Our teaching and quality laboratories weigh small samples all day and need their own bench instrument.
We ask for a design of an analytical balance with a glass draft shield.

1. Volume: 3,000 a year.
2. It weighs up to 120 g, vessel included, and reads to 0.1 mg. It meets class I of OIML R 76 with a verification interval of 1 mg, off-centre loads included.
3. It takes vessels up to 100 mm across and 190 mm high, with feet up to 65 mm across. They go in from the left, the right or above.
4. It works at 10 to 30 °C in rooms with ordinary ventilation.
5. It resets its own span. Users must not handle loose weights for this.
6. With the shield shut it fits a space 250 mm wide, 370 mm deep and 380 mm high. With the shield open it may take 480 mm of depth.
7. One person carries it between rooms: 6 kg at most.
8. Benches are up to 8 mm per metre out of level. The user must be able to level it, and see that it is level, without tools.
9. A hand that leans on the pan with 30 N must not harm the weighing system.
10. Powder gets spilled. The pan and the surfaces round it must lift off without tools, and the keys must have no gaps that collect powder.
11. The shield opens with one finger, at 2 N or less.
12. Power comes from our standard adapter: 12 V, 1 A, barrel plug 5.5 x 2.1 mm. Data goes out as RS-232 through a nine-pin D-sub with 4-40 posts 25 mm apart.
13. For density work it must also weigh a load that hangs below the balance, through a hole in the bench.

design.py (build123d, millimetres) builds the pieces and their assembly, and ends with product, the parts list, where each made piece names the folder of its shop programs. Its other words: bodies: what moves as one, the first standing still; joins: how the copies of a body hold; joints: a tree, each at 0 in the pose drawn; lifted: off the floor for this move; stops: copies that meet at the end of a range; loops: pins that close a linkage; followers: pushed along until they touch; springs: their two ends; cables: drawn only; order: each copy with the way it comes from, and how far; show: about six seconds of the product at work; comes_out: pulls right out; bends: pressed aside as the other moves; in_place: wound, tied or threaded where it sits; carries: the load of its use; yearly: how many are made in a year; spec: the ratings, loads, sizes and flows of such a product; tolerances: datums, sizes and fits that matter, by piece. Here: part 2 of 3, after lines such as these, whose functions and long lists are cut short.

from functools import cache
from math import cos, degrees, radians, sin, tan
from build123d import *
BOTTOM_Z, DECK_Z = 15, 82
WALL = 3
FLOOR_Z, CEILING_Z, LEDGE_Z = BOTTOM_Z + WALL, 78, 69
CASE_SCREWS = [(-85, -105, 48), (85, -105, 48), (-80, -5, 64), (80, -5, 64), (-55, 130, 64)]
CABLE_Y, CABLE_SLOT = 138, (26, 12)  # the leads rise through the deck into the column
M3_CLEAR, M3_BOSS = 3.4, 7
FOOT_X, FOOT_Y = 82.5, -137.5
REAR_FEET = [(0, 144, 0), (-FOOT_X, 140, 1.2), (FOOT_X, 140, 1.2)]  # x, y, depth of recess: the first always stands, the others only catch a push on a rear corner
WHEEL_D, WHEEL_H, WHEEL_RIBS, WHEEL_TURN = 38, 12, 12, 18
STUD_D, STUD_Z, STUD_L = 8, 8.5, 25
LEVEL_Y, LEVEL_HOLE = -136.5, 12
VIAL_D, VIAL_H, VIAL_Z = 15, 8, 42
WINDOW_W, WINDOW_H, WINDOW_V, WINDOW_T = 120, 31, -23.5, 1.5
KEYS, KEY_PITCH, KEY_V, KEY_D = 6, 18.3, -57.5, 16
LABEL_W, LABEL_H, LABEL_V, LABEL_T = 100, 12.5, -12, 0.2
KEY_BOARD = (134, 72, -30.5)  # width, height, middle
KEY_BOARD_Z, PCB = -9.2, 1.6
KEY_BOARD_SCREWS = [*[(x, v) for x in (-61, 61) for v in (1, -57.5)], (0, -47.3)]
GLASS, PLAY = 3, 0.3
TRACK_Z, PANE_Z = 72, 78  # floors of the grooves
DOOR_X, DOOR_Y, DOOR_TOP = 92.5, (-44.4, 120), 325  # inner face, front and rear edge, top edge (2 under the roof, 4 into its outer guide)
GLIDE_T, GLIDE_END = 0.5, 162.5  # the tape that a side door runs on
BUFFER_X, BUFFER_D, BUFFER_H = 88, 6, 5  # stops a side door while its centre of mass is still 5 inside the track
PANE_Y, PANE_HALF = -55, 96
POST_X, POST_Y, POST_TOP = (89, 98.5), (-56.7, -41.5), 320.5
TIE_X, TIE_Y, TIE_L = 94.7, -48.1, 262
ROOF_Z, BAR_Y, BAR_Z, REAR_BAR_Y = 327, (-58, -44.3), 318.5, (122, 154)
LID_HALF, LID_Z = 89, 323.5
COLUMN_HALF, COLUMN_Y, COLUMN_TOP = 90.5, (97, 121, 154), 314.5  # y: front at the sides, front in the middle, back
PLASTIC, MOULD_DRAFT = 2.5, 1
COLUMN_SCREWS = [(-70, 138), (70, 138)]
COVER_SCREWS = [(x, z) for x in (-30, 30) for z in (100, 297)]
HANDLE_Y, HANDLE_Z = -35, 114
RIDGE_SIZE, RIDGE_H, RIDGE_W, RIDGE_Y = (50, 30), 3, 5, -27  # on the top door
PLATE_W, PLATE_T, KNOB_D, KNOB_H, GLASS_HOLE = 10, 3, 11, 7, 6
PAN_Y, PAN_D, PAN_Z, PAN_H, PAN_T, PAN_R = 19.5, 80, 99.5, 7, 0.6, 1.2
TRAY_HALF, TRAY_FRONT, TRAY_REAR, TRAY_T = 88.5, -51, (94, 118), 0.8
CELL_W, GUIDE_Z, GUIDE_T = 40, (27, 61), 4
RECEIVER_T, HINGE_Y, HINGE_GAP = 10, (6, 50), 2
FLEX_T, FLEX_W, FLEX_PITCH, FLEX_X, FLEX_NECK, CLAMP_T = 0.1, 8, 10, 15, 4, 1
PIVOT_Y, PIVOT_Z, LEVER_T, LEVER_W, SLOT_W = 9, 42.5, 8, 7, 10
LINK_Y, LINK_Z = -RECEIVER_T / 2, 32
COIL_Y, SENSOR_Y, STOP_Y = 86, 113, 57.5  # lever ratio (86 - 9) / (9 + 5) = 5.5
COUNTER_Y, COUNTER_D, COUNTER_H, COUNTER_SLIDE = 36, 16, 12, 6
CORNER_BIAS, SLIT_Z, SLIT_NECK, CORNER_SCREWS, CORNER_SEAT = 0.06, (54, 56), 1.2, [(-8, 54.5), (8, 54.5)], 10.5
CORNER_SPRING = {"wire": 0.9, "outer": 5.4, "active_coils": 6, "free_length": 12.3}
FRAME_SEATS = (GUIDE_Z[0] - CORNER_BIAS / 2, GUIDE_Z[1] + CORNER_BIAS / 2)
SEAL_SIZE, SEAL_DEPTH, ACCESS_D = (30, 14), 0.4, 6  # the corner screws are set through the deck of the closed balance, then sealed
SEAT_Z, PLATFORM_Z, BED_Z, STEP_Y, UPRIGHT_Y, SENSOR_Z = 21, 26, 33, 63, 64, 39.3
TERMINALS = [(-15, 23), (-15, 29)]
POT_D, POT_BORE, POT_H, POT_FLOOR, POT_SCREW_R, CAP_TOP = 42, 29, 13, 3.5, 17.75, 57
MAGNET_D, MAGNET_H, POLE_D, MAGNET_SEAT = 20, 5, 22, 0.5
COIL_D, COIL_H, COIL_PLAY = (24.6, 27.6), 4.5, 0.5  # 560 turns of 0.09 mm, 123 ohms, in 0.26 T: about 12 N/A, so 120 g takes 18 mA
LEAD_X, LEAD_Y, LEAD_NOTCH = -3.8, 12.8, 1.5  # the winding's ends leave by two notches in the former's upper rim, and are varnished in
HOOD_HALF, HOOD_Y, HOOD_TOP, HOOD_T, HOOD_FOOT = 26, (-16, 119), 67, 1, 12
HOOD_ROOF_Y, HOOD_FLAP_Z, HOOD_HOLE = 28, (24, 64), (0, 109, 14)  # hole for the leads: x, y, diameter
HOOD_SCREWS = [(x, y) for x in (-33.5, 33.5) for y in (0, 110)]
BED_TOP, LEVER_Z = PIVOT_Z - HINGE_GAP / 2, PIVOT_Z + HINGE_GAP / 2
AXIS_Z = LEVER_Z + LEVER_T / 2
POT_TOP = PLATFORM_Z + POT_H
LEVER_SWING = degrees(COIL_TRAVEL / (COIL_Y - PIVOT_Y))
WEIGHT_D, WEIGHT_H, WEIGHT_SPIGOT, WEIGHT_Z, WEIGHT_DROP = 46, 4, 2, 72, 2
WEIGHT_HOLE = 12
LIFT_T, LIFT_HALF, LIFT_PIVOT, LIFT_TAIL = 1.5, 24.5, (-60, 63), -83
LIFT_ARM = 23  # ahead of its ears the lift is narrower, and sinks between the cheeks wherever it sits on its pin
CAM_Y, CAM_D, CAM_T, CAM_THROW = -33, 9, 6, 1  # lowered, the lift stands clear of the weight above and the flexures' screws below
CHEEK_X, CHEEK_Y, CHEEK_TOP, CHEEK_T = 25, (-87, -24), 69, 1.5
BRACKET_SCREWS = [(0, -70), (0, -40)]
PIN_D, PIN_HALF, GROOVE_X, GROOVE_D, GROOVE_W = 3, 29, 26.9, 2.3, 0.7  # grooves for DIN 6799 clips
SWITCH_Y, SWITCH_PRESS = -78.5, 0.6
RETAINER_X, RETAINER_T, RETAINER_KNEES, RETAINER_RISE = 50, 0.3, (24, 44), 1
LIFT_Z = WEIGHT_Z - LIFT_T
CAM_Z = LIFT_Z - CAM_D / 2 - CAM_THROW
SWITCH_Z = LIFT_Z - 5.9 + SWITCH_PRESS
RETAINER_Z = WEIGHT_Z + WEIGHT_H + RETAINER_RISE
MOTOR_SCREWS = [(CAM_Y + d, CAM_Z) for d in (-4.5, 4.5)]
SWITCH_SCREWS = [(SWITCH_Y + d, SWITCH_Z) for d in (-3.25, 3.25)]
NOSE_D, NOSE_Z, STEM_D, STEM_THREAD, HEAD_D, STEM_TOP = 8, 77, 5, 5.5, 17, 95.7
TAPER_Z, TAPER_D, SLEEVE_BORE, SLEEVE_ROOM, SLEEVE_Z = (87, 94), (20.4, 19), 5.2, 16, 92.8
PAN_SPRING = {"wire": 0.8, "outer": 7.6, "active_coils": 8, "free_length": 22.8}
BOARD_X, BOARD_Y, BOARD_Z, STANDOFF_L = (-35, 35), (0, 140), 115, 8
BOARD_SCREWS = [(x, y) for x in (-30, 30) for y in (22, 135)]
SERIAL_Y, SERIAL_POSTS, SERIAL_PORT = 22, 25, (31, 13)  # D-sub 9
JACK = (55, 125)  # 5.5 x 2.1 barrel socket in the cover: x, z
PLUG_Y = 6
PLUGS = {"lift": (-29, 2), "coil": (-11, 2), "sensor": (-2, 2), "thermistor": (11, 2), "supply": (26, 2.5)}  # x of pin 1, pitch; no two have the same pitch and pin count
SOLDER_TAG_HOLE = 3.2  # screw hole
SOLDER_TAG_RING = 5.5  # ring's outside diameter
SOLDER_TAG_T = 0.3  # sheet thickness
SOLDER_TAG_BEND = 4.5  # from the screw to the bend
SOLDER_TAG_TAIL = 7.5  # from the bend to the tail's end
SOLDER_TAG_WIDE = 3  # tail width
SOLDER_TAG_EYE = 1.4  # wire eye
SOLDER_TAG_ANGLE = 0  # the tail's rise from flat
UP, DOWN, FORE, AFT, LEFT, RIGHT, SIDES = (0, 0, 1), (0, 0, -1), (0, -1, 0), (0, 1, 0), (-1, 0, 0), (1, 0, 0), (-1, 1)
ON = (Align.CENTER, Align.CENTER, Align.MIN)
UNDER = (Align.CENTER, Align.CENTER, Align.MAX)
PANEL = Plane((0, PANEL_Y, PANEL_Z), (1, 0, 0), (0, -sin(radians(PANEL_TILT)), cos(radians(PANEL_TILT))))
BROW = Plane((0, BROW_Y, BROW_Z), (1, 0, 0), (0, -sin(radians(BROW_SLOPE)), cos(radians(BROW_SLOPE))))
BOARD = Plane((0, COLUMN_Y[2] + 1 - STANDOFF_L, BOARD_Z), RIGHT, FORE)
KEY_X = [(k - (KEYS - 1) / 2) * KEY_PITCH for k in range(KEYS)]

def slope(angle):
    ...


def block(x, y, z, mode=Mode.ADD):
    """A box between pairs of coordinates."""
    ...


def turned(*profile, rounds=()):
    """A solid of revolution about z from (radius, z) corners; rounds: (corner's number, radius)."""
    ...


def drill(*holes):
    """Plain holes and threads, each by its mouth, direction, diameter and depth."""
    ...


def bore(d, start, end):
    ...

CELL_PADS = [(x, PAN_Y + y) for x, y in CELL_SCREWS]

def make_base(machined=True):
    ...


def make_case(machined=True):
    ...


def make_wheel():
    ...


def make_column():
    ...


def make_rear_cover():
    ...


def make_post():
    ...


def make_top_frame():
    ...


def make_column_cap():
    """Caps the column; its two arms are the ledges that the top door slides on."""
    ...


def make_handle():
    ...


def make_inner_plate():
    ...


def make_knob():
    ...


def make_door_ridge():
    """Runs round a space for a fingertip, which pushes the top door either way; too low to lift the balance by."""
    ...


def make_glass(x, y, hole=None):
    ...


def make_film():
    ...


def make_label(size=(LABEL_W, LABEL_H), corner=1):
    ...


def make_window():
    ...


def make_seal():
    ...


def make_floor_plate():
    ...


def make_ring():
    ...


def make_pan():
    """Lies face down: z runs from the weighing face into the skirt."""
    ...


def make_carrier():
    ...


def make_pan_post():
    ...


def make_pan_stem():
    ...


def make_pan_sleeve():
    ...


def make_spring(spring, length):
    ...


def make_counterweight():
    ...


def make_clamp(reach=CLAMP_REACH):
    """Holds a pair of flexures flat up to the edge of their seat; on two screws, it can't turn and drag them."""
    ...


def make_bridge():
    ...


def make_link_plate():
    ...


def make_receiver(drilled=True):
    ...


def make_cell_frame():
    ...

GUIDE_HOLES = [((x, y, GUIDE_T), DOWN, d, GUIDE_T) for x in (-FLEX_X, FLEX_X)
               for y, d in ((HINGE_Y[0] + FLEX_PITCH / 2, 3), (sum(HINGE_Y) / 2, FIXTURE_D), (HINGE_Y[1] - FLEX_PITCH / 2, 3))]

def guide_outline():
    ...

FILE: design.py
def make_guide():
    with BuildPart() as guide:
        extrude(guide_outline(), amount=GUIDE_T)
        drill(*GUIDE_HOLES)
    return guide.part

def make_strip(pitch, neck, waist):
    """A spring strip with an eye at each end and a waist between them, where it bends."""
    with BuildPart() as strip:
        with BuildSketch():
            RectangleRounded(FLEX_W, pitch + 7, 1)
            with GridLocations(neck + 2 * FLEX_W, 1, 2, 1):
                RectangleRounded(2 * FLEX_W, waist, 0.9, mode=Mode.SUBTRACT)
            with GridLocations(1, pitch, 1, 2):
                Circle(1.6, mode=Mode.SUBTRACT)
        extrude(amount=FLEX_T)
    return strip.part


def make_flexure():
    return make_strip(FLEX_PITCH, FLEX_NECK, HINGE_GAP)


def make_link():
    return make_strip(AXIS_Z - LINK_Z, 2, AXIS_Z - LINK_Z - 8)


def make_hook():
    """Clamps the link's lower end, and takes loads that hang under the balance."""
    with BuildPart() as hook:
        with BuildSketch() as outline:
            with Locations((0, -4.5)):
                RectangleRounded(FLEX_W, 17, 2)
            Circle(1.6, mode=Mode.SUBTRACT)
            with Locations((0, -9)):
                SlotOverall(4.5, 3.5, rotation=90, mode=Mode.SUBTRACT)
            with Locations((3, -7.8)):
                Rectangle(6, 1.5, mode=Mode.SUBTRACT)
        extrude(amount=CLAMP_T)
    return hook.part


def lever_outline():
    """Seen from above: nose for the link, yoke for the pivots, long arm, vane."""
    w, yoke, vane = LEVER_W / 2, CELL_W / 2 - 1, SENSOR_Y - 5
    side = [(w, LINK_Y), (w, PIVOT_Y), (yoke, PIVOT_Y), (yoke, PIVOT_Y + 6), (w, PIVOT_Y + 6), (w, vane - 6), (0.75, vane - 2), (0.75, SENSOR_Y + 3)]
    with BuildSketch() as outline:
        Polygon(*side, *[(-x, y) for x, y in side[::-1]], align=None)
        for k in (1, 4, 6):
            for s in (-1, 1):
                fillet(outline.vertices().sort_by_distance((s * side[k][0], side[k][1], 0))[0], 3.5)
        with Locations((0, COUNTER_Y)):
            SlotCenterToCenter(COUNTER_SLIDE, M3_CLEAR, rotation=90, mode=Mode.SUBTRACT)
    return outline.sketch


def lever_holes():
    return [
        *[((x, PIVOT_Y, AXIS_Z), (0, 1, 0), 3, 6) for x in (-FLEX_X, FLEX_X)],
        ((0, LINK_Y, AXIS_Z), (0, 1, 0), 3, 9),
        ((0, COIL_Y, LEVER_Z + LEVER_T), DOWN, 3, LEVER_T),
        ((-0.75, SENSOR_Y, AXIS_Z), (1, 0, 0), 1, 1.5),  # the vane's aperture
    ]


def make_lever():
    with BuildPart() as lever:
        extrude(Pos(0, 0, LEVER_Z) * lever_outline(), amount=LEVER_T, dir=(0, 0, 1))
        drill(*lever_holes())
    return lever.part


POT_HOLES = [hole for s in SIDES for hole in (((0, s * POT_SCREW_R, POT_H), DOWN, M3_CLEAR, POT_H), ((s * POT_SCREW_R, 0, POT_H), DOWN, 3, 10))]  # to the frame; for the cover
POLE_H = POT_H - POT_FLOOR + MAGNET_SEAT - MAGNET_H


def make_pot():
    with BuildPart() as pot:
        Cylinder(POT_D / 2, POT_H, align=ON)
        bore(POT_BORE, (0, 0, POT_FLOOR), (0, 0, POT_H))
        bore(MAGNET_D + 0.1, (0, 0, POT_FLOOR - MAGNET_SEAT), (0, 0, POT_H))  # centres the magnet
        drill(*POT_HOLES)
    return pot.part


def make_pole():
    with BuildPart() as pole:
        with Locations((0, 0, -MAGNET_SEAT)):
            Cylinder(POLE_D / 2, POLE_H + MAGNET_SEAT, align=ON)
        bore(MAGNET_D + 0.1, (0, 0, -MAGNET_SEAT), (0, 0, 0))  # centres it on the magnet
    return pole.part


def make_pot_cover():
    height = CAP_TOP - POT_TOP
    with BuildPart() as cover:
        Cylinder(POT_D / 2, height, align=ON)
        bore(POT_BORE, (0, 0, 0), (0, 0, height - 4))
        Box(LEVER_W + 3, POT_D, height - 4, align=ON, mode=Mode.SUBTRACT)
        with GridLocations(2 * POT_SCREW_R, 1, 2, 1):
            Hole(M3_CLEAR / 2)
        bore(3, (0, -8, 0), (0, -8, height))  # the upper stop screw
    return cover.part


def former_profile():
    """z = 0 lies against the lever."""
    inner, barrel, rim = POLE_D / 2 + COIL_PLAY, COIL_D[0] / 2, COIL_D[1] / 2 + 0.1
    top = POT_TOP - LEVER_Z - 0.25
    return [(1.6, 0), (1.6, -1), (inner, -1), (inner, top - COIL_H - 0.8), (rim, top - COIL_H - 0.8), (rim, top - COIL_H), (barrel, top - COIL_H), (barrel, top),
            (rim, top), (rim, top + 0.8), (barrel, top + 0.8), (barrel, 0)]


LEAD_HOLES = [((LEAD_X, s * LEAD_Y, former_profile()[9][1]), DOWN, LEAD_NOTCH, 0.8) for s in SIDES]


def make_former():
    with BuildPart() as former:
        add(turned(*former_profile()))
        drill(*LEAD_HOLES)
    return former.part


def make_winding():
    top = POT_TOP - LEVER_Z - 0.25
    return turned((COIL_D[0] / 2, top - COIL_H), (COIL_D[1] / 2, top - COIL_H), (COIL_D[1] / 2, top), (COIL_D[0] / 2, top))


def bent(points, t, radius, x, plane=Plane.XZ):
    """Sheet of thickness t along a line of corners, to its left, with bends of that inner radius."""
    with BuildPart() as part:
        with BuildSketch(plane) as section:
            ways = [(Vector(b) - Vector(a)).normalized() for a, b in zip(points, points[1:])]
            left = [Vector(-w.Y, w.X) * t for w in ways]
            other = [Vector(p) + (a + b) / (1 + a.dot(b) / t ** 2) for p, a, b in zip(points, left[:1] + left, left + left[-1:])]
            Polygon(*points, *[(p.X, p.Y) for p in other[::-1]], align=None)
            for k, (a, b) in enumerate(zip(ways, ways[1:]), 1):
                turn = a.cross(b).Z > 0
                fillet(section.vertices().sort_by_distance((*points[k], 0))[0], radius + t * turn)
                fillet(section.vertices().sort_by_distance(other[k])[0], radius + t * (not turn))
        extrude(amount=x[1] - x[0], dir=(0, 1, 0))
    return Pos(0, x[0]) * part.part


def make_hood():
    """Walls the whole cell in against drafts. Only the roof round the pan post is open, where the lift and its weight work."""
    (front, rear), (low, high), t = HOOD_Y, HOOD_FLAP_Z, HOOD_T
    out, top = HOOD_HALF + t + HOOD_FOOT, HOOD_TOP - t
    with BuildPart() as hood:
        add(bent([(-out, SEAT_Z), (-HOOD_HALF, SEAT_Z), (-HOOD_HALF, top), (HOOD_HALF, top), (HOOD_HALF, SEAT_Z), (out, SEAT_Z)], t, t, (front + 1, rear)))
        block((-out, out), (front, HOOD_ROOF_Y), (high, HOOD_TOP), Mode.SUBTRACT)
        with BuildPart():  # two flaps meet in front
            add(Rot(-90, 0, 0) * bent([(HOOD_HALF, front + 2), (HOOD_HALF, front - t), (0.3, front - t)], t, t, (-high, -low)))
            mirror(about=Plane.YZ)
        add(Rot(0, 0, 90) * bent([(rear - 1, top), (rear + t, top), (rear + t, SEAT_Z)], t, t, (2 - HOOD_HALF, HOOD_HALF - 2)))
        block((-HOOD_HALF - t, HOOD_HALF + t), (rear + t, rear + 2 * t), (SEAT_Z, high))
        with Locations(*HOOD_SCREWS):
            Hole(2)
        with Locations(*CORNER_SCREWS):
            Hole(3.5)
        with Locations(HOOD_HOLE[:2]):
            Hole(HOOD_HOLE[2] / 2)
    return hood.part


def weight_profile():
    hole, r = WEIGHT_HOLE / 2, WEIGHT_D / 2
    return [(hole, -WEIGHT_SPIGOT), (17, -WEIGHT_SPIGOT), (19, 0), (r - 0.3, 0), (r, 0.3), (r, WEIGHT_H - 0.3), (r - 0.3, WEIGHT_H), (hole, WEIGHT_H)]


def make_weight():
    return turned(*weight_profile())


EAR_W, EAR_END = 12, LIFT_PIVOT[1] - 5


def lift_outline():
    """The lift's flat top, with reliefs beside its ears."""
    with BuildSketch() as outline:
        with Locations((0, LIFT_TAIL / 2)):
            Rectangle(2 * LIFT_ARM, -LIFT_TAIL)
        with Locations((0, LIFT_TAIL)):
            Rectangle(2 * LIFT_HALF, LIFT_PIVOT[0] + EAR_W / 2 + 1 - LIFT_TAIL, align=(Align.CENTER, Align.MIN))
        Circle(LIFT_HALF)
        fillet(outline.vertices().group_by(Axis.Y)[0], 2)
        Circle(19.5, mode=Mode.SUBTRACT)
        with Locations((0, LIFT_PIVOT[0] + 6)):
            RectangleRounded(24, 44, 4, mode=Mode.SUBTRACT)
        with Locations((0, LIFT_PIVOT[0])), GridLocations(2 * LIFT_HALF, EAR_W + 2, 2, 2):
            SlotOverall(10, 2, mode=Mode.SUBTRACT)
    return outline.sketch


def make_lift():
    y, z = LIFT_PIVOT
    inner, ear = LIFT_HALF - LIFT_T, (y - EAR_W / 2, y + EAR_W / 2)
    with BuildPart() as lift:
        extrude(Pos(0, 0, LIFT_Z) * lift_outline(), amount=LIFT_T)
        for s in (-1, 1):
            block((s * (inner - LIFT_T), s * LIFT_HALF), ear, (LIFT_Z, WEIGHT_Z), Mode.SUBTRACT)
        with BuildPart():
            add(bent([(-inner, EAR_END), (-inner, LIFT_Z), (inner, LIFT_Z), (inner, EAR_END)], LIFT_T, LIFT_T, ear))
            block((-15, 15), ear, (0, 100), Mode.SUBTRACT)
        bore(PIN_D + 0.1, (-CHEEK_X, y, z), (CHEEK_X, y, z))
    return lift.part


def cheek_holes():
    """y, z and diameter of the holes in the bracket's left cheek; those of the switch let it be set by 0.4 each way."""
    return [(CAM_Y, CAM_Z, 4.2), *[(y, z, 1.8) for y, z in MOTOR_SCREWS], *[(y, z, 2.8) for y, z in SWITCH_SCREWS]]

def make_bracket():
    x, low = CHEEK_X + CHEEK_T, SEAT_Z
    with BuildPart() as bracket:
        add(bent([(-x, CHEEK_TOP), (-x, low), (x, low), (x, CHEEK_TOP)], CHEEK_T, CHEEK_T, CHEEK_Y))
        with Locations(*BRACKET_SCREWS):
            Hole(M3_CLEAR / 2)
        bore(PIN_D + 0.1, (-x, *LIFT_PIVOT), (x, *LIFT_PIVOT))
        for y, z, d in cheek_holes():
            bore(d, (-x, y, z), (0, y, z))
    return bracket.part


def pin_profile():
    """One half, from the middle to the end."""
    r, groove = PIN_D / 2, GROOVE_X
    return [(r, groove), (GROOVE_D / 2, groove), (GROOVE_D / 2, groove + GROOVE_W), (r, groove + GROOVE_W), (r, PIN_HALF - 0.3), (r - 0.3, PIN_HALF), (0, PIN_HALF)]


def make_pin():
    return turned(*pin_profile(), *[(r, -z) for r, z in pin_profile()[::-1]])


def cam_holes():
    """The bore for the motor's 3 mm shaft, and the thread of the set screw, which is thread-locked on its flat."""
    return [((0, -CAM_THROW, CAM_T), DOWN, 3.05, CAM_T), ((0, CAM_D / 2, CAM_T / 2), FORE, 3, CAM_D / 2 + CAM_THROW - 0.8)]


def make_cam():
    with BuildPart() as cam:
        Cylinder(CAM_D / 2, CAM_T, align=ON)
        drill(*cam_holes())
    return cam.part


def retainer_outline():
    with BuildSketch() as outline:
        SlotOverall(2 * RETAINER_X + 9, 9)
        Circle(17)
        fillet([v for v in outline.vertices() if abs(v.X) < 17 and abs(v.Y) > 1], 3)
        Circle(13, mode=Mode.SUBTRACT)
        with GridLocations(2 * RETAINER_X, 1, 2, 1):
            Circle(M3_CLEAR / 2, mode=Mode.SUBTRACT)
    return outline.sketch


def make_retainer():
    """A leaf whose middle lies on the weight at z = 0."""
    side = [(RETAINER_KNEES[0], 0), (RETAINER_KNEES[1], RETAINER_RISE), (RETAINER_X + 6, RETAINER_RISE)]
    with BuildPart() as retainer:
        add(bent([*[(-x, z) for x, z in side[::-1]], *side], RETAINER_T, 2, (-20, 20)))
        extrude(retainer_outline(), amount=3, both=True, mode=Mode.INTERSECT)
    return retainer.part


def make_main_board():
    with BuildPart() as board:
        block(BOARD_X, BOARD_Y, (0, PCB))
        with Locations(*BOARD_SCREWS, *[(s * SERIAL_POSTS / 2, SERIAL_Y) for s in SIDES]):  # screws, and the D-sub's lugs
            Hole(1.6)
    return board.part


def make_key_board():
    with BuildPart() as board:
        with Locations((0, KEY_BOARD[2])):
            Box(*KEY_BOARD[:2], PCB, align=ON)
        with Locations(*KEY_BOARD_SCREWS):
            Hole(1.6)
    return board.part

# Bought parts

def make_screw(d, length, head_d, head_h, dome=0.3, point=0):
    with BuildPart() as screw:
        add(turned((0, -length), (0.1 * d if point else 0.38 * d, -length), (d / 2, (point or 0.12 * d) - length), (d / 2, 0), (head_d / 2, 0), (head_d / 2, head_h - dome), (head_d / 2 - dome, head_h), (0, head_h)))
        with BuildSketch(Plane.XY.offset(head_h)):
            RegularPolygon(0.35 * d, 6)
        extrude(amount=-head_h / 2, mode=Mode.SUBTRACT)
    return screw.part


def make_hex_screw(d, length):
    flats, height = {3: (5.5, 2), 8: (13, 5.3)}[d]
    with BuildPart() as screw:
        with BuildSketch():
            RegularPolygon(flats / 2, 6, major_radius=False)
        extrude(amount=height)
        Cylinder(d / 2, length, align=UNDER)
    return screw.part


def make_sleeve(outer, inner, z0, z1):
    return turned((inner / 2, z0), (outer / 2, z0), (outer / 2, z1), (inner / 2, z1))


def make_nut(d=3):
    flats, height = {2: (4, 1.6), 3: (5.5, 2.4), 8: (13, 4)}[d]
    with BuildPart() as nut:
        with BuildSketch():
            RegularPolygon(flats / 2, 6, major_radius=False)
            Circle(d / 2, mode=Mode.SUBTRACT)
        extrude(amount=height)
    return nut.part


def make_set_screw(length):
    return turned((0, 0), (0, -length), (1.15, -length), (1.5, 0.35 - length), (1.5, 0))


def make_clip(groove, outside):
    with BuildPart() as clip:
        add(make_sleeve(outside, groove, 0, 0.6))
        block((0, outside), (-0.41 * groove, 0.41 * groove), (0, 1), Mode.SUBTRACT)
    return clip.part


def make_rear_foot():  # hard, so that the balance doesn't tilt as the doors move
    return turned((2.15, 0), (2.15, -4.2), (4, -4.2), (4, -BOTTOM_Z), (7, -BOTTOM_Z), (8, 0), rounds=[(4, 1.5)])


def make_buffer():
    return turned((0, 0), (BUFFER_D / 2, 0), (BUFFER_D / 2 - 0.3, BUFFER_H), (0, BUFFER_H), rounds=[(2, 2)])


def make_glide():
    with BuildPart() as tape:
        block((-GLASS / 2, GLASS / 2), (POST_Y[1], GLIDE_END), (0, GLIDE_T))
    return tape.part


def make_jack():
    return turned((0, -13), (3.25, -13), (3.25, -8), (4, -8), (4, 0), (5, 0), (5, 2), (2.8, 2), (2.8, -7), (1, -7), (1, 1), (0, 1))


def make_serial_plug():
    """D-sub 9 with pins, IEC 60807-3 shell E, on 4-40 posts"""
    with BuildPart() as plug:
        Box(19, 10.5, 5.4, align=ON)
        with BuildSketch(Plane.XY.offset(5.4)):
            RectangleRounded(30.8, 12.5, 1)
        extrude(amount=0.8)
        for width, height, mode in ((19.6, 9.3, Mode.ADD), (18.4, 8.3, Mode.SUBTRACT)):
            with BuildSketch(Plane.XY.offset(6.2)) as shell:
                Trapezoid(width, height, 80)
                fillet(shell.vertices(), height - 5.8)
            extrude(amount=6, mode=mode)
        with Locations(*[(1.385 * k, 1.42 if k % 2 else -1.42, 6.2) for k in range(-4, 5)]):
            Cylinder(0.5, 5, align=ON)
        with GridLocations(SERIAL_POSTS, 1, 2, 1):
            add(turned((0, 0), (2.4, 0), (2.4, 11), (1.4, 11), (1.4, 6.2), (0, 6.2)))
    return plug.part


def make_terminal():  # its PTFE bush is 0.1 larger than the hole
    return turned((0, -3.5), (1.75, -3.5), (1.75, 0), (2.2, 0), (2.2, 1.5), (0.5, 1.5), (0.5, 6), (0, 6))


def make_solder_tag_tag():
    with BuildPart() as tag:
        Cylinder(SOLDER_TAG_RING / 2, SOLDER_TAG_T, align=(Align.CENTER, Align.CENTER, Align.MIN))
        with Locations((SOLDER_TAG_BEND / 2, 0, SOLDER_TAG_T / 2)):
            Box(SOLDER_TAG_BEND, SOLDER_TAG_WIDE, SOLDER_TAG_T)
        with Locations(Location((SOLDER_TAG_BEND, 0, SOLDER_TAG_T / 2), (90, 0, 0))):
            Cylinder(SOLDER_TAG_T / 2, SOLDER_TAG_WIDE)  # rounds the bend
        with Locations(Location((SOLDER_TAG_BEND, 0, SOLDER_TAG_T / 2), (0, -SOLDER_TAG_ANGLE, 0))):
            with Locations(((SOLDER_TAG_TAIL - SOLDER_TAG_WIDE / 2) / 2, 0, 0)):
                Box(SOLDER_TAG_TAIL - SOLDER_TAG_WIDE / 2, SOLDER_TAG_WIDE, SOLDER_TAG_T)
            with Locations((SOLDER_TAG_TAIL - SOLDER_TAG_WIDE / 2, 0, 0)):
                Cylinder(SOLDER_TAG_WIDE / 2, SOLDER_TAG_T)
                Cylinder(SOLDER_TAG_EYE / 2, 3 * SOLDER_TAG_T, mode=Mode.SUBTRACT)
        Cylinder(SOLDER_TAG_HOLE / 2, 3 * SOLDER_TAG_T, mode=Mode.SUBTRACT)
    return tag.part


def make_plug():
    with BuildPart() as plug:
        add(turned((0, 0), (6.85, 0), (6.85, -9), (7.45, -9), (8.35, -3.8), (7.95, -3.05), (7.95, 0), (10, 0), (10, 1.2), (0, 1.5)))
        with Locations((0, 0, -0.8)), PolarLocations(8, 6):
            Box(8, 1.8, 9, align=UNDER, mode=Mode.SUBTRACT)
    return plug.part


def make_vial():
    with BuildPart() as vial:
        Cylinder(VIAL_D / 2, VIAL_H, align=ON)
        add(make_sleeve(6, 5.2, VIAL_H - 0.2, VIAL_H), mode=Mode.SUBTRACT)  # the ring that the bubble is centred in
    return vial.part


LCD_SIZE, LCD_PINS = (128, 35, 4.6), [(-6.35 + 2.54 * k, WINDOW_V + 19) for k in range(6)]


def make_lcd():
    with BuildPart() as lcd:
        with Locations((0, WINDOW_V)):
            Box(*LCD_SIZE, align=ON)
        with Locations(*LCD_PINS):
            Box(0.6, 3.4, 3, align=ON)
    return lcd.part


def make_tact_body():
    with BuildPart() as body:
        Box(6, 6, 3.5, align=ON)
        bore(3.7, (0, 0, 2.2), (0, 0, 3.5))
        with GridLocations(7.4, 4.5, 2, 2):
            Box(1.6, 0.7, 0.3, align=ON)
    return body.part


def make_tact_button():
    return turned((0, 2.7), (1.75, 2.7), (1.75, 9.5), (0, 9.5), rounds=[(2, 0.2)])


def make_sensor():
    with BuildPart() as sensor:
        with BuildSketch():
            RectangleRounded(24.5, 6.3, 2)
        extrude(amount=3.1)
        Box(11.9, 6.3, 10.8, align=ON)
        block((-1.55, 1.55), (-4, 4), (3.1, 11), Mode.SUBTRACT)
        with GridLocations(19, 1, 2, 1):
            Hole(1.65)
    return sensor.part


def make_thermistor():
    with BuildPart() as lug:
        add(make_sleeve(7, 3.2, 0, 0.5))
        block((-2, 2), (2.5, 6), (0, 0.5))
        block((-2, 2), (5, 11), (0, 3))
    return lug.part


def make_motor():
    with BuildPart() as motor:
        Box(12, 10, 1.5, align=UNDER)  # the gearbox: two plates, posts and a middle gear
        with Locations((0, 0, -8)):
            Box(12, 10, 1, align=UNDER)
        with Locations((4.9, -3.9, -0.5), (-4.9, 3.9, -0.5)):
            Cylinder(1, 8, align=UNDER)
        with Locations((-1.8, -1.8, -8.2)):
            Cylinder(2.9, 3.2, align=ON)
        Cylinder(2, 0.8, align=ON)
        Cylinder(1.53, 4, mode=Mode.SUBTRACT)
        with Locations((-4.5, 0, 0), (4.5, 0, 0)):
            Cylinder(0.8, 4, mode=Mode.SUBTRACT)
        with BuildSketch(Plane.XY.offset(-9)):
            Circle(6)
            Rectangle(13, 10, mode=Mode.INTERSECT)
        extrude(amount=-15)
        with Locations((0, 0, -24)):
            Cylinder(2.5, 1, align=UNDER)
        with Locations((-4, 0, -24), (4, 0, -24)):
            Box(0.4, 1.8, 3, align=UNDER)  # terminals
    return motor.part


def make_motor_shaft():
    with BuildPart() as shaft:
        with Locations((0, 0, -4.5)):
            Cylinder(1.5, 14.5, align=ON)
        block((-2, 2), (1, 2), (1, 10), Mode.SUBTRACT)
        with BuildSketch(Plane.XY.offset(-4.5)):
            Circle(3.3)
            with PolarLocations(3.5, 22):
                Rectangle(0.9, 0.5)
        extrude(amount=2.8)
    return shaft.part


def make_switch():
    with BuildPart() as case:
        block((-6.4, 6.4), (-1.5, 5), (0, 5.8))
        with Locations(*[(x, -3.25, 2.9) for x in (-5.08, 0, 5.08)]):
            Box(0.5, 3.5, 1.2)
        with GridLocations(6.5, 1, 2, 1):
            Hole(1)
        bore(1.7, (-1.5, 2.8, 2.9), (-1.5, 5, 2.9))
    return case.part


def make_plunger():
    with BuildPart() as plunger:
        with Locations(Location((-1.5, 5.9, 2.9), (90, 0, 0))):
            Cylinder(0.8, 2.1, align=ON)
        fillet(plunger.edges().group_by(Axis.Y)[-1], 0.3)
    return plunger.part


def at(point, z_dir=(0, 0, 1), x_dir=None):
    return Location(Plane(origin=point, x_dir=x_dir, z_dir=z_dir))


if __name__ == "__main__":
    cell, panel = Pos(0, PAN_Y), PANEL.location
    board_top = panel * Pos(0, 0, KEY_BOARD_Z)
    feet = [Location((s * FOOT_X, FOOT_Y), (0, 0, WHEEL_TURN)) for s in SIDES]
    grips = [at((s * (DOOR_X + GLASS), HANDLE_Y, HANDLE_Z), (s, 0, 0), UP) for s in SIDES]
    knobs = [g * at((0, 0, -GLASS - PLATE_T), DOWN) for g in grips]
    lines = [cell * at((0, y, z), way, RIGHT) for z, way in zip(GUIDE_Z, (DOWN, UP)) for y in HINGE_Y] + [cell * at((0, PIVOT_Y, PIVOT_Z), FORE, RIGHT)]
    hinges = [line * Pos(s * FLEX_X, 0) for line in lines for s in SIDES]
    plates = [line * Location((0, s * FLEX_PITCH / 2, FLEX_T), (0, 0, 90 - 90 * s)) for line in lines for s in SIDES]
    back, jack = at((0, COLUMN_Y[2] + 1, 0), FORE, RIGHT), at((JACK[0], COLUMN_Y[2] + 1, JACK[1]), AFT)
    motor = cell * at((-CHEEK_X - CHEEK_T, CAM_Y, CAM_Z), RIGHT, AFT)
    switch = cell * at((-CHEEK_X, SWITCH_Y, SWITCH_Z), RIGHT, AFT)

    wheel, stud, post, handle, plate, knob = make_wheel(), make_hex_screw(STUD_D, STUD_L), make_post(), make_handle(), make_inner_plate(), make_knob()
    door, guide, flexure = make_glass(DOOR_Y, (TRACK_Z + GLIDE_T, DOOR_TOP), (HANDLE_Y, HANDLE_Z)), make_guide(), make_flexure()
    button_screw, short_screw, long_screw = make_screw(3, 5, 5.7, 1.65, 1.3), make_screw(3, 6, 5.6, 2.4, 1.2), make_screw(3, 8, 5.6, 2.4, 1.2)
    case_screw, cell_screw, knob_screw = make_screw(3, 10, 5.5, 3), make_screw(3, 12, 5.5, 3), make_hex_screw(3, 12)
    cover_screw, cap_screw = make_screw(3.5, 13, 6.6, 2.9, 1.1, 2.8), make_screw(2.9, 9.5, 5.5, 2.4, 1, 2.3)
    motor_screw, switch_screw = make_screw(1.6, 3, 3, 1.6, 0.1), make_screw(2, 10, 3.8, 2, 0.15)
    insert, rod, nut = make_sleeve(4, 3, -6, 0), turned((0, 0), (0, -TIE_L), (1.5, -TIE_L), (1.5, 0)), make_nut()
    tact_body, tact_button, clamp, bridge = make_tact_body(), make_tact_button(), make_clamp(), make_bridge()
    eyes = [h * Pos(0, s * FLEX_PITCH / 2, FLEX_T) for h in hinges for s in SIDES]
    upper_gap, lower_gap = ((y + 1.15 - PIVOT_Y) * slope(LEVER_SWING) for y in (COIL_Y - 8, STOP_Y - 2))

    assembly = Compound(children=[
        Location() * make_base(),  # Base-1
        Location() * make_case(),  # Upper case-1
        *[f * wheel for f in feet],  # Levelling wheel
        *[f * Location((0, 0, STUD_Z), (180, 0, 0)) * stud for f in feet],  # Foot stud
        *[Pos(x, y, BOTTOM_Z + depth) * make_rear_foot() for x, y, depth in REAR_FEET],  # Rear foot
        *[at((x, y, BOTTOM_Z + depth - 4.2), DOWN) * make_screw(4, 10, 7, 4) for x, y, depth in REAR_FEET],  # Foot screw
        at((0, PAN_Y + LINK_Y, BOTTOM_Z), DOWN) * make_plug(),  # Hole plug-1
        *[at((x, y, z - WALL), DOWN) * case_screw for x, y, z in CASE_SCREWS],  # Case screw
        Pos(FOOT_X, LEVEL_Y, VIAL_Z) * make_vial(),  # Bubble level-1
        panel * make_film(),  # Keypad film-1
        panel * Pos(0, 0, -WINDOW_T) * make_window(),  # Window-1
        BROW.location * Pos(0, LABEL_V) * make_label(),  # Rating plate-1
        board_top * Pos(0, 0, -PCB) * make_key_board(),  # Display board-1
        board_top * make_lcd(),  # Display-1
        *[board_top * Pos(x, KEY_V) * tact_body for x in KEY_X],  # Key switch
        *[board_top * Pos(x, KEY_V) * tact_button for x in KEY_X],  # Key switch button
        *[board_top * at((x, v, -PCB), DOWN) * short_screw for x, v in KEY_BOARD_SCREWS],  # Display screw
        BOARD.location * make_main_board(),  # Main board-1
        BOARD.location * at((0, SERIAL_Y, 0), DOWN, LEFT) * make_serial_plug(),  # Serial plug-1
        *[BOARD.location * Pos(x, y, PCB) * short_screw for x, y in BOARD_SCREWS],  # Board screw
        *[back * Pos(x, BOARD_Z + y) * make_sleeve(4.2, 3, 0, STANDOFF_L) for x, y in BOARD_SCREWS],  # Standoff
        jack * make_jack(),  # Power socket-1
        jack * Pos(0, 0, -5) * make_nut(8),  # Socket nut-1
        Location() * make_column(),  # Column-1
        *[Pos(x, y, DECK_Z + PLASTIC) * long_screw for x, y in COLUMN_SCREWS],  # Column screw
        back * make_rear_cover(),  # Rear cover-1
        *[at((x, COLUMN_Y[2] + 1, z), AFT) * cover_screw for x, z in COVER_SCREWS],  # Cover screw
        *[at((s * BUFFER_X, COLUMN_Y[0], HANDLE_Z), FORE) * make_buffer() for s in SIDES],  # Door buffer
        *[Pos(s * (DOOR_X + GLASS / 2), 0, TRACK_Z) * make_glide() for s in SIDES],  # Glide tape
        Location() * make_column_cap(),  # Column cap-1
        *[at((x, y, COLUMN_TOP - PLASTIC), DOWN) * cap_screw for x, y in COLUMN_SCREWS],  # Cap screw
        Location() * make_top_frame(),  # Top frame-1
        Location((-TIE_X, TIE_Y, POST_TOP), (0, 180, 0)) * post,  # Corner post-1
        Pos(TIE_X, TIE_Y, TRACK_Z) * post,  # Corner post-2
        *[at((s * TIE_X, TIE_Y, POST_TOP), DOWN) * insert for s in SIDES],  # Frame insert
        *[Pos(s * TIE_X, TIE_Y, POST_TOP + 6) * rod for s in SIDES],  # Tie rod
        *[at((s * TIE_X, TIE_Y, LEDGE_Z), DOWN) * nut for s in SIDES],  # Tie nut
        at((0, PANE_Y + GLASS, 0), FORE, RIGHT) * make_glass((-PANE_HALF, PANE_HALF), (PANE_Z, ROOF_Z - 1)),  # Front pane-1
        *[at((x, 0, 0), RIGHT, AFT) * door for x in (-DOOR_X - GLASS, DOOR_X)],  # Side door
        Pos(0, 0, LID_Z) * make_glass((-LID_HALF, LID_HALF), (BAR_Y[1] - 0.1, REAR_BAR_Y[0] + 2)),  # Top door-1
        Pos(0, RIDGE_Y, LID_Z + GLASS) * make_door_ridge(),  # Door ridge-1
        *[g * handle for g in grips],  # Handle
        *[g * at((0, 0, 0), DOWN) * insert for g in grips],  # Handle insert
        *[g * Pos(0, 0, -GLASS) * plate for g in grips],  # Inner plate
        *[k * knob for k in knobs],  # Knob
        *[k * Pos(0, 0, 1.5) * knob_screw for k in knobs],  # Knob screw
        cell * Pos(0, CORNER_SCREWS[0][1], DECK_Z - TRAY_T - SEAL_DEPTH) * make_seal(),  # Seal label-1
        Pos(0, 0, DECK_Z - TRAY_T) * make_floor_plate(),  # Floor plate-1
        cell * Pos(0, 0, DECK_Z) * make_ring(),  # Draft ring-1
        cell * at((0, 0, PAN_Z), DOWN) * make_pan(),  # Pan-1
        cell * make_carrier(),  # Pan carrier-1
        cell * make_pan_post(),  # Pan post-1
        cell * Pos(0, 0, NOSE_Z) * make_spring(PAN_SPRING, SLEEVE_Z - NOSE_Z),  # Overload spring-1

        cell * make_pan_sleeve(),  # Pan sleeve-1
        cell * make_pan_stem(),  # Pan stem-1
        cell * make_cell_frame(),  # Cell frame-1
        *[at((x, y, BOTTOM_Z), DOWN) * cell_screw for x, y in CELL_PADS],  # Cell screw
        *[cell * Pos(x, y, BED_TOP) * make_terminal() for x, y in TERMINALS],  # Coil terminal
        cell * make_receiver(),  # Load receiver-1
        *[cell * Pos(0, 0, z) * guide for z in (GUIDE_Z[0], GUIDE_Z[1] - GUIDE_T)],  # Guide
        *[h * flexure for h in hinges],  # Flexure
        *[plates[k] * clamp for k in (0, 1, 3, 5, 6, 8)],  # Clamp plate
        *[plates[k] * bridge for k in (2, 4, 7, 9)],  # Bridge plate
        cell * at((0, LINK_Y - FLEX_T, AXIS_Z), FORE, RIGHT) * make_link_plate(),  # Link plate-1
        *[eye * Pos(0, 0, CLAMP_T) * button_screw for eye in eyes],  # Flexure screw
        *[cell * Pos(x, y, FRAME_SEATS[1]) * make_spring(CORNER_SPRING, CORNER_SEAT) for x, y in CORNER_SCREWS],  # Corner spring
        *[cell * Pos(x, y, FRAME_SEATS[1] + CORNER_SEAT) * make_screw(3, 25, 5.7, 1.65, 1.3) for x, y in CORNER_SCREWS],  # Corner screw
        cell * make_lever(),  # Lever-1
        cell * Pos(0, COUNTER_Y, LEVER_Z) * make_counterweight(),  # Counterweight-1
        cell * Pos(0, COUNTER_Y, LEVER_Z + LEVER_T) * make_screw(3, 16, 5.7, 1.65, 1.3),  # Counterweight screw-1
        cell * at((0, LINK_Y, (LINK_Z + AXIS_Z) / 2), FORE, RIGHT) * make_link(),  # Coupling link-1
        cell * at((0, LINK_Y - FLEX_T, LINK_Z), FORE, RIGHT) * make_hook(),  # Hook-1
        *[cell * at((0, LINK_Y - FLEX_T - CLAMP_T, z), FORE) * short_screw for z in (LINK_Z, AXIS_Z)],  # Link screw
        cell * Pos(0, COIL_Y, LEVER_Z) * make_former(),  # Coil former-1
        cell * Pos(0, COIL_Y, LEVER_Z) * make_winding(),  # Coil winding-1
        cell * at((0, COIL_Y, LEVER_Z - 1), DOWN) * short_screw,  # Coil screw-1
        cell * Pos(0, COIL_Y, PLATFORM_Z) * make_pot(),  # Magnet pot-1
        cell * Pos(0, COIL_Y, POT_TOP - POLE_H - MAGNET_H) * turned((0, 0), (MAGNET_D / 2, 0), (MAGNET_D / 2, MAGNET_H), (0, MAGNET_H)),  # Magnet-1
        cell * Pos(0, COIL_Y, POT_TOP - POLE_H) * make_pole(),  # Pole piece-1

        cell * Pos(0, COIL_Y, POT_TOP) * make_pot_cover(),  # Pot cover-1
        cell * Pos(POT_SCREW_R, COIL_Y, CAP_TOP) * make_thermistor(),  # Temperature sensor-1
        cell * Location((-POT_SCREW_R, COIL_Y, CAP_TOP), (0, 0, 90)) * make_solder_tag_tag(),  # Earth tag-1
        *[cell * Pos(0, COIL_Y + s * POT_SCREW_R, POT_TOP) * make_screw(3, 18, 5.5, 3) for s in SIDES],  # Pot screw
        *[cell * Pos(s * POT_SCREW_R, COIL_Y, CAP_TOP + t) * make_screw(3, 25, 5.5, 3) for s, t in zip(SIDES, (0.3, 0.5))],  # Pot cover screw
        cell * Pos(0, COIL_Y - 8, LEVER_Z + LEVER_T + upper_gap + 10) * make_set_screw(10),  # Upper stop screw-1
        cell * at((0, STOP_Y - 2, LEVER_Z - lower_gap - 20), DOWN) * make_set_screw(20),  # Lower stop screw-1
        *[cell * place * nut for place in (Pos(0, COIL_Y - 8, CAP_TOP), at((0, STOP_Y - 2, FRAME_SEATS[0]), DOWN))],  # Stop nut
        cell * Pos(0, SENSOR_Y, SENSOR_Z) * make_sensor(),  # Position sensor-1
        *[cell * Pos(s * 9.5, SENSOR_Y, SENSOR_Z + 3.1) * long_screw for s in SIDES],  # Sensor screw
        cell * make_hood(),  # Cell hood-1
        *[cell * Pos(x, y, SEAT_Z + HOOD_T) * short_screw for x, y in HOOD_SCREWS],  # Hood screw
        cell * make_bracket(),  # Lift bracket-1
        *[cell * Pos(x, y, SEAT_Z + CHEEK_T) * short_screw for x, y in BRACKET_SCREWS],  # Bracket screw
        cell * make_lift(),  # Lift-1
        cell * at((0, *LIFT_PIVOT), RIGHT) * make_pin(),  # Lift pin-1
        *[cell * at((s * (GROOVE_X + 0.05), *LIFT_PIVOT), (s, 0, 0), DOWN) * make_clip(GROOVE_D, 6) for s in SIDES],  # Pin clip
        motor * make_motor(),  # Gear motor-1
        motor * make_motor_shaft(),  # Gear motor shaft-1
        motor * Pos(0, CAM_THROW, 10 - CAM_T) * make_cam(),  # Cam-1
        motor * at((0, 5, 10 - CAM_T / 2), AFT) * make_set_screw(4),  # Cam screw-1
        *[cell * at((-CHEEK_X, y, z), RIGHT) * motor_screw for y, z in MOTOR_SCREWS],  # Motor screw
        switch * make_switch(),  # Park switch-1
        switch * Pos(0, -SWITCH_PRESS) * make_plunger(),  # Park switch plunger-1
        *[cell * at((5.8 - CHEEK_X, y, z), RIGHT) * switch_screw for y, z in SWITCH_SCREWS],  # Switch screw
        *[cell * at((-CHEEK_X - CHEEK_T, y, z), LEFT) * make_sleeve(5, 2.2, 0, 0.3) for y, z in SWITCH_SCREWS],  # Switch washer
        *[cell * at((-CHEEK_X - CHEEK_T - 0.3, y, z), LEFT) * make_nut(2) for y, z in SWITCH_SCREWS],  # Switch nut
        cell * Pos(0, 0, WEIGHT_Z) * make_weight(),  # Calibration weight-1
        cell * Pos(0, 0, WEIGHT_Z + WEIGHT_H) * make_retainer(),  # Weight retainer-1
        *[cell * at((s * RETAINER_X, 0, RETAINER_Z), DOWN) * make_screw(3, 4, 5.6, 2.4, 1.2) for s in SIDES],  # Retainer screw
    ])


def made(folder, material, finish, **more):
    return {"folder": folder, "material": material, "finish": finish, **more}


def bought(name, material, finish, grams, **more):
    return {"bought": name, "material": material, "finish": finish, "grams": grams, **more}


def copies(name, *numbers):
    return [f"{name}-{n}" for n in numbers]


def upto(name, count):
    return copies(name, *range(1, count + 1))


def put(names, way, travel=30, **more):
    return {"put": names if isinstance(names, list) else [names], "from": list(way), "travel": travel, **more}


def hinge(name, on, y, z, **more):
    return {"name": name, "type": "hinge", "on": on, "moves": name, "at": [0, PAN_Y + y, z], "axis": [1, 0, 0], **more}


def slide(name, at, axis, low, high, **more):
    return {"name": name, "type": "slide", "on": "frame", "moves": name, "at": list(at), "axis": list(axis), "range": [low, high], **more}


def door_parts(n):
    return [list(DOORS.values())[n - 1], *[f"{part}-{n}" for part in ("Handle", "Handle insert", "Inner plate", "Knob", "Knob screw")]]


def fit_door(n, out, way_in, **more):
    pane, handle, insert, plate, knob, screw = door_parts(n)
    return [put(pane, AFT, 230), {"group": f"handle {n}", "steps": [{"put": [handle]}, put(insert, -out, 10)]}, put(f"@handle {n}", out, 15),
            put(plate, -out, path=way_in, **more), {"group": f"knob {n}", "steps": [{"put": [screw]}, put(knob, -out)]}, put(f"@knob {n}", -out, path=way_in, **more)]


def cable(colour, d, points, bodies=()):
    spots = [Vector(p) for p in points]
    ways = [(b - a).normalized() for a, b in zip(spots[:1] + spots, spots[1:] + spots[-1:])]
    return {"d": d, "finish": f"{colour} plastic", "through": [[body, list(p), list(w)] for body, p, w in zip(bodies or ["frame"] * len(spots), spots, ways)]}


def from_plug(plug, pin):
    x, pitch = PLUGS[plug]
    return [BOARD.from_local_coords((x + pin * pitch, PLUG_Y, PCB + rise)) for rise in (0, 11)]


def in_cell(*points):
    return [(x, PAN_Y + y, z) for x, y, z in points]


def wire(colour, plug, pin, *points, d=1):
    """A lead from a plug of the main board, down through the deck, and on through points in the cell's frame."""
    lane = (PLUGS[plug][0] / 3, CABLE_Y - 3 + 1.3 * pin)
    return cable(colour, d, [*from_plug(plug, pin), (*lane, DECK_Z + 12), (*lane, CEILING_Z - 2), *in_cell(*points)])


def coil_lead(pin):
    """The winding's own wire: a free loop from a terminal to the pivot, then cemented along the lever."""
    end, z, x = COIL_Y + LEAD_Y * SIDES[pin], LEVER_Z + 1.5 + pin, LEAD_X
    points = [(*TERMINALS[pin], BED_TOP + 5), (-11 + pin, 19 + pin, z + 3), (-9 + pin, PIVOT_Y + 6.4, z), (x - 0.6, 18, z), *[(x, y, z) for y in range(26, int(end) - 3, 12)],
              (x, end - 1.5, z - 0.3), (x, end, LEVER_Z - 0.5), (x, end, POT_TOP + 1), (x, end, POT_TOP - 2)]
    return cable("red", 0.3, in_cell(*points), ["frame"] * 2 + ["lever"] * (len(points) - 2))


def fit_flexures(numbers, clamps, bridges, way):
    eyes = [2 * n - k for n in numbers for k in (1, 0)]
    return [put(copies("Flexure", *numbers), way), put([*copies("Clamp plate", *clamps), *copies("Bridge plate", *bridges)], way), put(copies("Flexure screw", *eyes), way)]


WHITE_PAINT, WHITE, BLUE = "#dedbd3 paint", "#e4e2dc plastic", "#8ba3cc plastic"
CAST, ALLOY, SHEET, STAINLESS, IRON, SPRING = "aluminium A380", "aluminium 6061-T6", "aluminium 5052-H32", "stainless steel 304", "free-cutting steel 11SMnPb30", "stainless spring steel 301"
BRASS, TURNED = "brass C360", "stainless steel 303"
DOORS = {"left door": "Side door-1", "right door": "Side door-2"}
LID = ["Top door-1", "Door ridge-1"]
DOOR_TRAVEL = COLUMN_Y[0] - BUFFER_H - KNOB_D / 2 - HANDLE_Y
LID_TRAVEL = REAR_BAR_Y[0] - RIDGE_Y - RIDGE_SIZE[1] / 2
NORMAL = list(PANEL.z_dir)
BEHIND = list(-PANEL.z_dir)
FLEX_RANGE = [-1, 1]  # what the strips bear; the lever's stops hold them far inside it
KEY_NUMBERS = range(1, KEYS + 1)

product = {
    "name": "Analytical balance 120 g x 0.1 mg",
    "yearly": 3000,
    "pieces": {
        "Base": made("base", CAST, WHITE_PAINT),
        "Upper case": made("upper_case", CAST, WHITE_PAINT),
        "Levelling wheel": made("levelling_wheel", "ABS", "#5c5f5c plastic"),
        "Keypad film": made("keypad_film", "PET", "#8c8cb4 plastic", flexible=True),
        "Rating plate": made("rating_plate", "PET", "#c4c4d8 plastic"),
        "Window": made("window", "acrylic", "clear"),
        "Seal label": made("seal_label", "PET", "#c4c4d8 plastic"),
        "Display board": made("display_board", "FR4", "green"),
        "Main board": made("main_board", "FR4", "green"),
        "Column": made("column", "ABS", "#d6d3c8 plastic"),
        "Rear cover": made("rear_cover", SHEET, WHITE_PAINT),
        "Column cap": made("column_cap", "ABS", WHITE),
        "Top frame": made("top_frame", "ABS", WHITE),
        "Corner post": made("corner_post", "aluminium 6063-T6", "aluminium"),
        "Handle": made("handle", "ABS", BLUE),
        "Door ridge": made("door_ridge", "ABS", BLUE),
        "Inner plate": made("inner_plate", "ABS", BLUE),
        "Knob": made("knob", "ABS", BLUE),
        "Floor plate": made("floor_plate", STAINLESS, "stainless steel"),
        "Draft ring": made("draft_ring", STAINLESS, "stainless steel"),
        "Pan": made("pan", STAINLESS, "stainless steel"),
        "Pan carrier": made("pan_carrier", CAST, "aluminium"),
        "Pan post": made("pan_post", TURNED, "stainless steel", threads=[{"male": True, "d": 4, "pitch": 0.7, "from": [0, 0, GUIDE_Z[1] - 7], "to": [0, 0, GUIDE_Z[1] - 1.5]},
                                                                         {"male": False, "d": 3, "pitch": 0.5, "from": [0, 0, NOSE_Z], "to": [0, 0, NOSE_Z - 7]}]),
        "Pan stem": made("pan_stem", TURNED, "stainless steel", threads=[{"male": True, "d": 3, "pitch": 0.5, "from": [0, 0, NOSE_Z - STEM_THREAD], "to": [0, 0, NOSE_Z - 1]}]),
        "Pan sleeve": made("pan_sleeve", BRASS, "brass"),
        "Overload spring": made("overload_spring", STAINLESS, "stainless steel"),
        "Corner spring": made("corner_spring", "spring steel", "steel"),
        "Counterweight": made("counterweight", BRASS, "brass"),
        "Clamp plate": made("clamp_plate", STAINLESS, "stainless steel"),
        "Bridge plate": made("bridge_plate", STAINLESS, "stainless steel"),
        "Link plate": made("link_plate", STAINLESS, "stainless steel"),
        "Cell frame": made("cell_frame", ALLOY, "aluminium"),
        "Load receiver": made("load_receiver", ALLOY, "aluminium", threads=[{"male": False, "d": 4, "pitch": 0.7, "from": [0, 0, GUIDE_Z[1]], "to": [0, 0, GUIDE_Z[1] - 8]}]),
        "Guide": made("guide", ALLOY, "aluminium"),
        "Flexure": made("flexure", SPRING, "stainless steel", flexible=True),
        "Coupling link": made("coupling_link", SPRING, "stainless steel", flexible=True),
        "Hook": made("hook", STAINLESS, "stainless steel"),
        "Lever": made("lever", ALLOY, "aluminium"),
        "Coil former": made("coil_former", ALLOY, "aluminium"),
        "Magnet pot": made("magnet_pot", IRON, "nickel"),
        "Pole piece": made("pole_piece", IRON, "nickel"),
        "Pot cover": made("pot_cover", IRON, "nickel"),
        "Cell hood": made("cell_hood", SHEET, "aluminium"),
        "Lift bracket": made("lift_bracket", STAINLESS, "stainless steel"),
        "Lift": made("lift", STAINLESS, "stainless steel"),
        "Lift pin": made("lift_pin", BRASS, "brass"),
        "Cam": made("cam", BRASS, "brass"),
        "Calibration weight": made("calibration_weight", "stainless steel 316", "stainless steel"),
        "Weight retainer": made("weight_retainer", SPRING, "stainless steel", flexible=True),
        "Front pane": bought("float glass 3 mm, edges ground", "glass", "clear", 357),
        "Side door": bought("float glass 3 mm, edges ground, drilled 6", "glass", "clear", 311),
        "Top door": bought("float glass 3 mm, edges ground", "glass", "clear", 226),
        "Bubble level": bought("circular spirit level 15 x 8", "acrylic", "#9aa38a plastic", 1.6),
        "Display": bought("seven-digit LCD with I2C driver and backlight, 128 x 35, 5 V 0.2 W", "glass", "#7f8b7a, lit", 40),
        "Key switch": bought("tactile switch 6 x 6 x 9.5, surface mount, 1.6 N", "pa6", "black plastic", 0.25),
        "Key switch button": bought("tactile switch 6 x 6 x 9.5, surface mount, 1.6 N", "pom", "grey plastic", 0.09),
        "Magnet": bought("samarium-cobalt disc magnet 20 x 5", "samarium-cobalt", "nickel", 13),
        "Coil winding": bought("enamelled copper wire 0.09 mm, 560 turns, 123 ohms", "copper", "copper", 2.6),
        "Position sensor": bought("slotted optical sensor, infrared LED and two photodiodes, 5 V 10 mA", "pbt", "black plastic", 1.2),
        "Temperature sensor": bought("NTC thermistor 10k in an M3 ring lug", "brass", "tin", 0.6),
        "Gear motor": bought("micro metal gear motor N20, 12 V, 30 rpm", "steel", "zinc steel", 8.5,
                             threads=[{"male": False, "d": 1.6, "pitch": 0.35, "from": [x, 0, 0], "to": [x, 0, -1.5]} for x in (-4.5, 4.5)]),
        "Gear motor shaft": bought("micro metal gear motor N20, 12 V, 30 rpm", "steel", "steel", 1.5),
        "Park switch": bought("snap-action limit switch, 13 mm, solder lugs, 1 A", "pbt", "black plastic", 0.5),
        "Park switch plunger": bought("snap-action limit switch, 13 mm, solder lugs, 1 A", "pbt", "red plastic", 0.01),
        "Rear foot": bought("hard plastic equipment foot 16 x 15, screw hole M4", "pa66", "black plastic", 2.3),
        "Door buffer": bought("self-adhesive rubber buffer 6 x 5", "rubber", "#dcdcd4 plastic", 0.13),
        "Glide tape": bought("self-adhesive nylon glide tape 3 x 0.5", "pa6", "white plastic", 0.35),
        "Coil terminal": bought("insulated press-in solder terminal for a 3.4 hole", "PTFE", "white plastic", 0.15),
        "Serial plug": bought("D-sub 9 with pins, upright, for boards, with 4-40 posts", "pbt", "grey plastic", 7),
        "Earth tag": bought("solder tag M3, straight", "brass, tinned", "tinned", 0.105),
        "Hole plug": bought("hole plug 16 mm, flat head 20, panel 0.8 to 3.2", "pa66", "black plastic", 0.95),
        # Fasteners that ride on the weighing train or stop it are non-magnetic; the one over the pole piece is brass
        "Coil screw": {"bought": "ISO7045 M3x6", "material": "brass", "finish": "brass"},
        **{name: {"bought": size, "material": "stainless steel 316", "finish": "stainless steel"} for name, size in {
            "Flexure screw": "ISO7380 M3x5", "Link screw": "ISO7045 M3x6", "Counterweight screw": "ISO7380 M3x16",
            "Upper stop screw": "ISO4026 M3x10", "Lower stop screw": "ISO4026 M3x20"}.items()},
        **{name: {"bought": size} for name, size in {
            "Foot stud": "ISO4017 M8x25", "Foot screw": "ISO4762 M4x10", "Case screw": "ISO4762 M3x10", "Display screw": "ISO7045 M3x6", "Board screw": "ISO7045 M3x6",
            "Standoff": f"STANDOFF M3x{STANDOFF_L}", "Power socket": "JACK 5.5x2.1", "Socket nut": "ISO4035 M8x1", "Pot cover screw": "ISO4762 M3x25",
            "Column screw": "ISO7045 M3x8", "Cover screw": "TAPPING 3.5x13", "Cap screw": "TAPPING 2.9x9.5", "Frame insert": "INSERT M3x6", "Tie rod": f"ROD M3x{TIE_L}",
            "Tie nut": "ISO4032 M3", "Handle insert": "INSERT M3x6", "Knob screw": "ISO4017 M3x12", "Cell screw": "ISO4762 M3x12", "Corner screw": "ISO7380 M3x25",
            "Pot screw": "ISO4762 M3x18", "Stop nut": "ISO4032 M3", "Sensor screw": "ISO7045 M3x8", "Hood screw": "ISO7045 M3x6", "Bracket screw": "ISO7045 M3x6",
            "Pin clip": "DIN6799 2.3", "Motor screw": "ISO4762 M1.6x3", "Cam screw": "ISO4026 M3x4", "Switch screw": "ISO4762 M2x10", "Switch washer": "ISO7089 M2",
            "Switch nut": "ISO4032 M2", "Retainer screw": "ISO7045 M3x4"}.items()},
    },
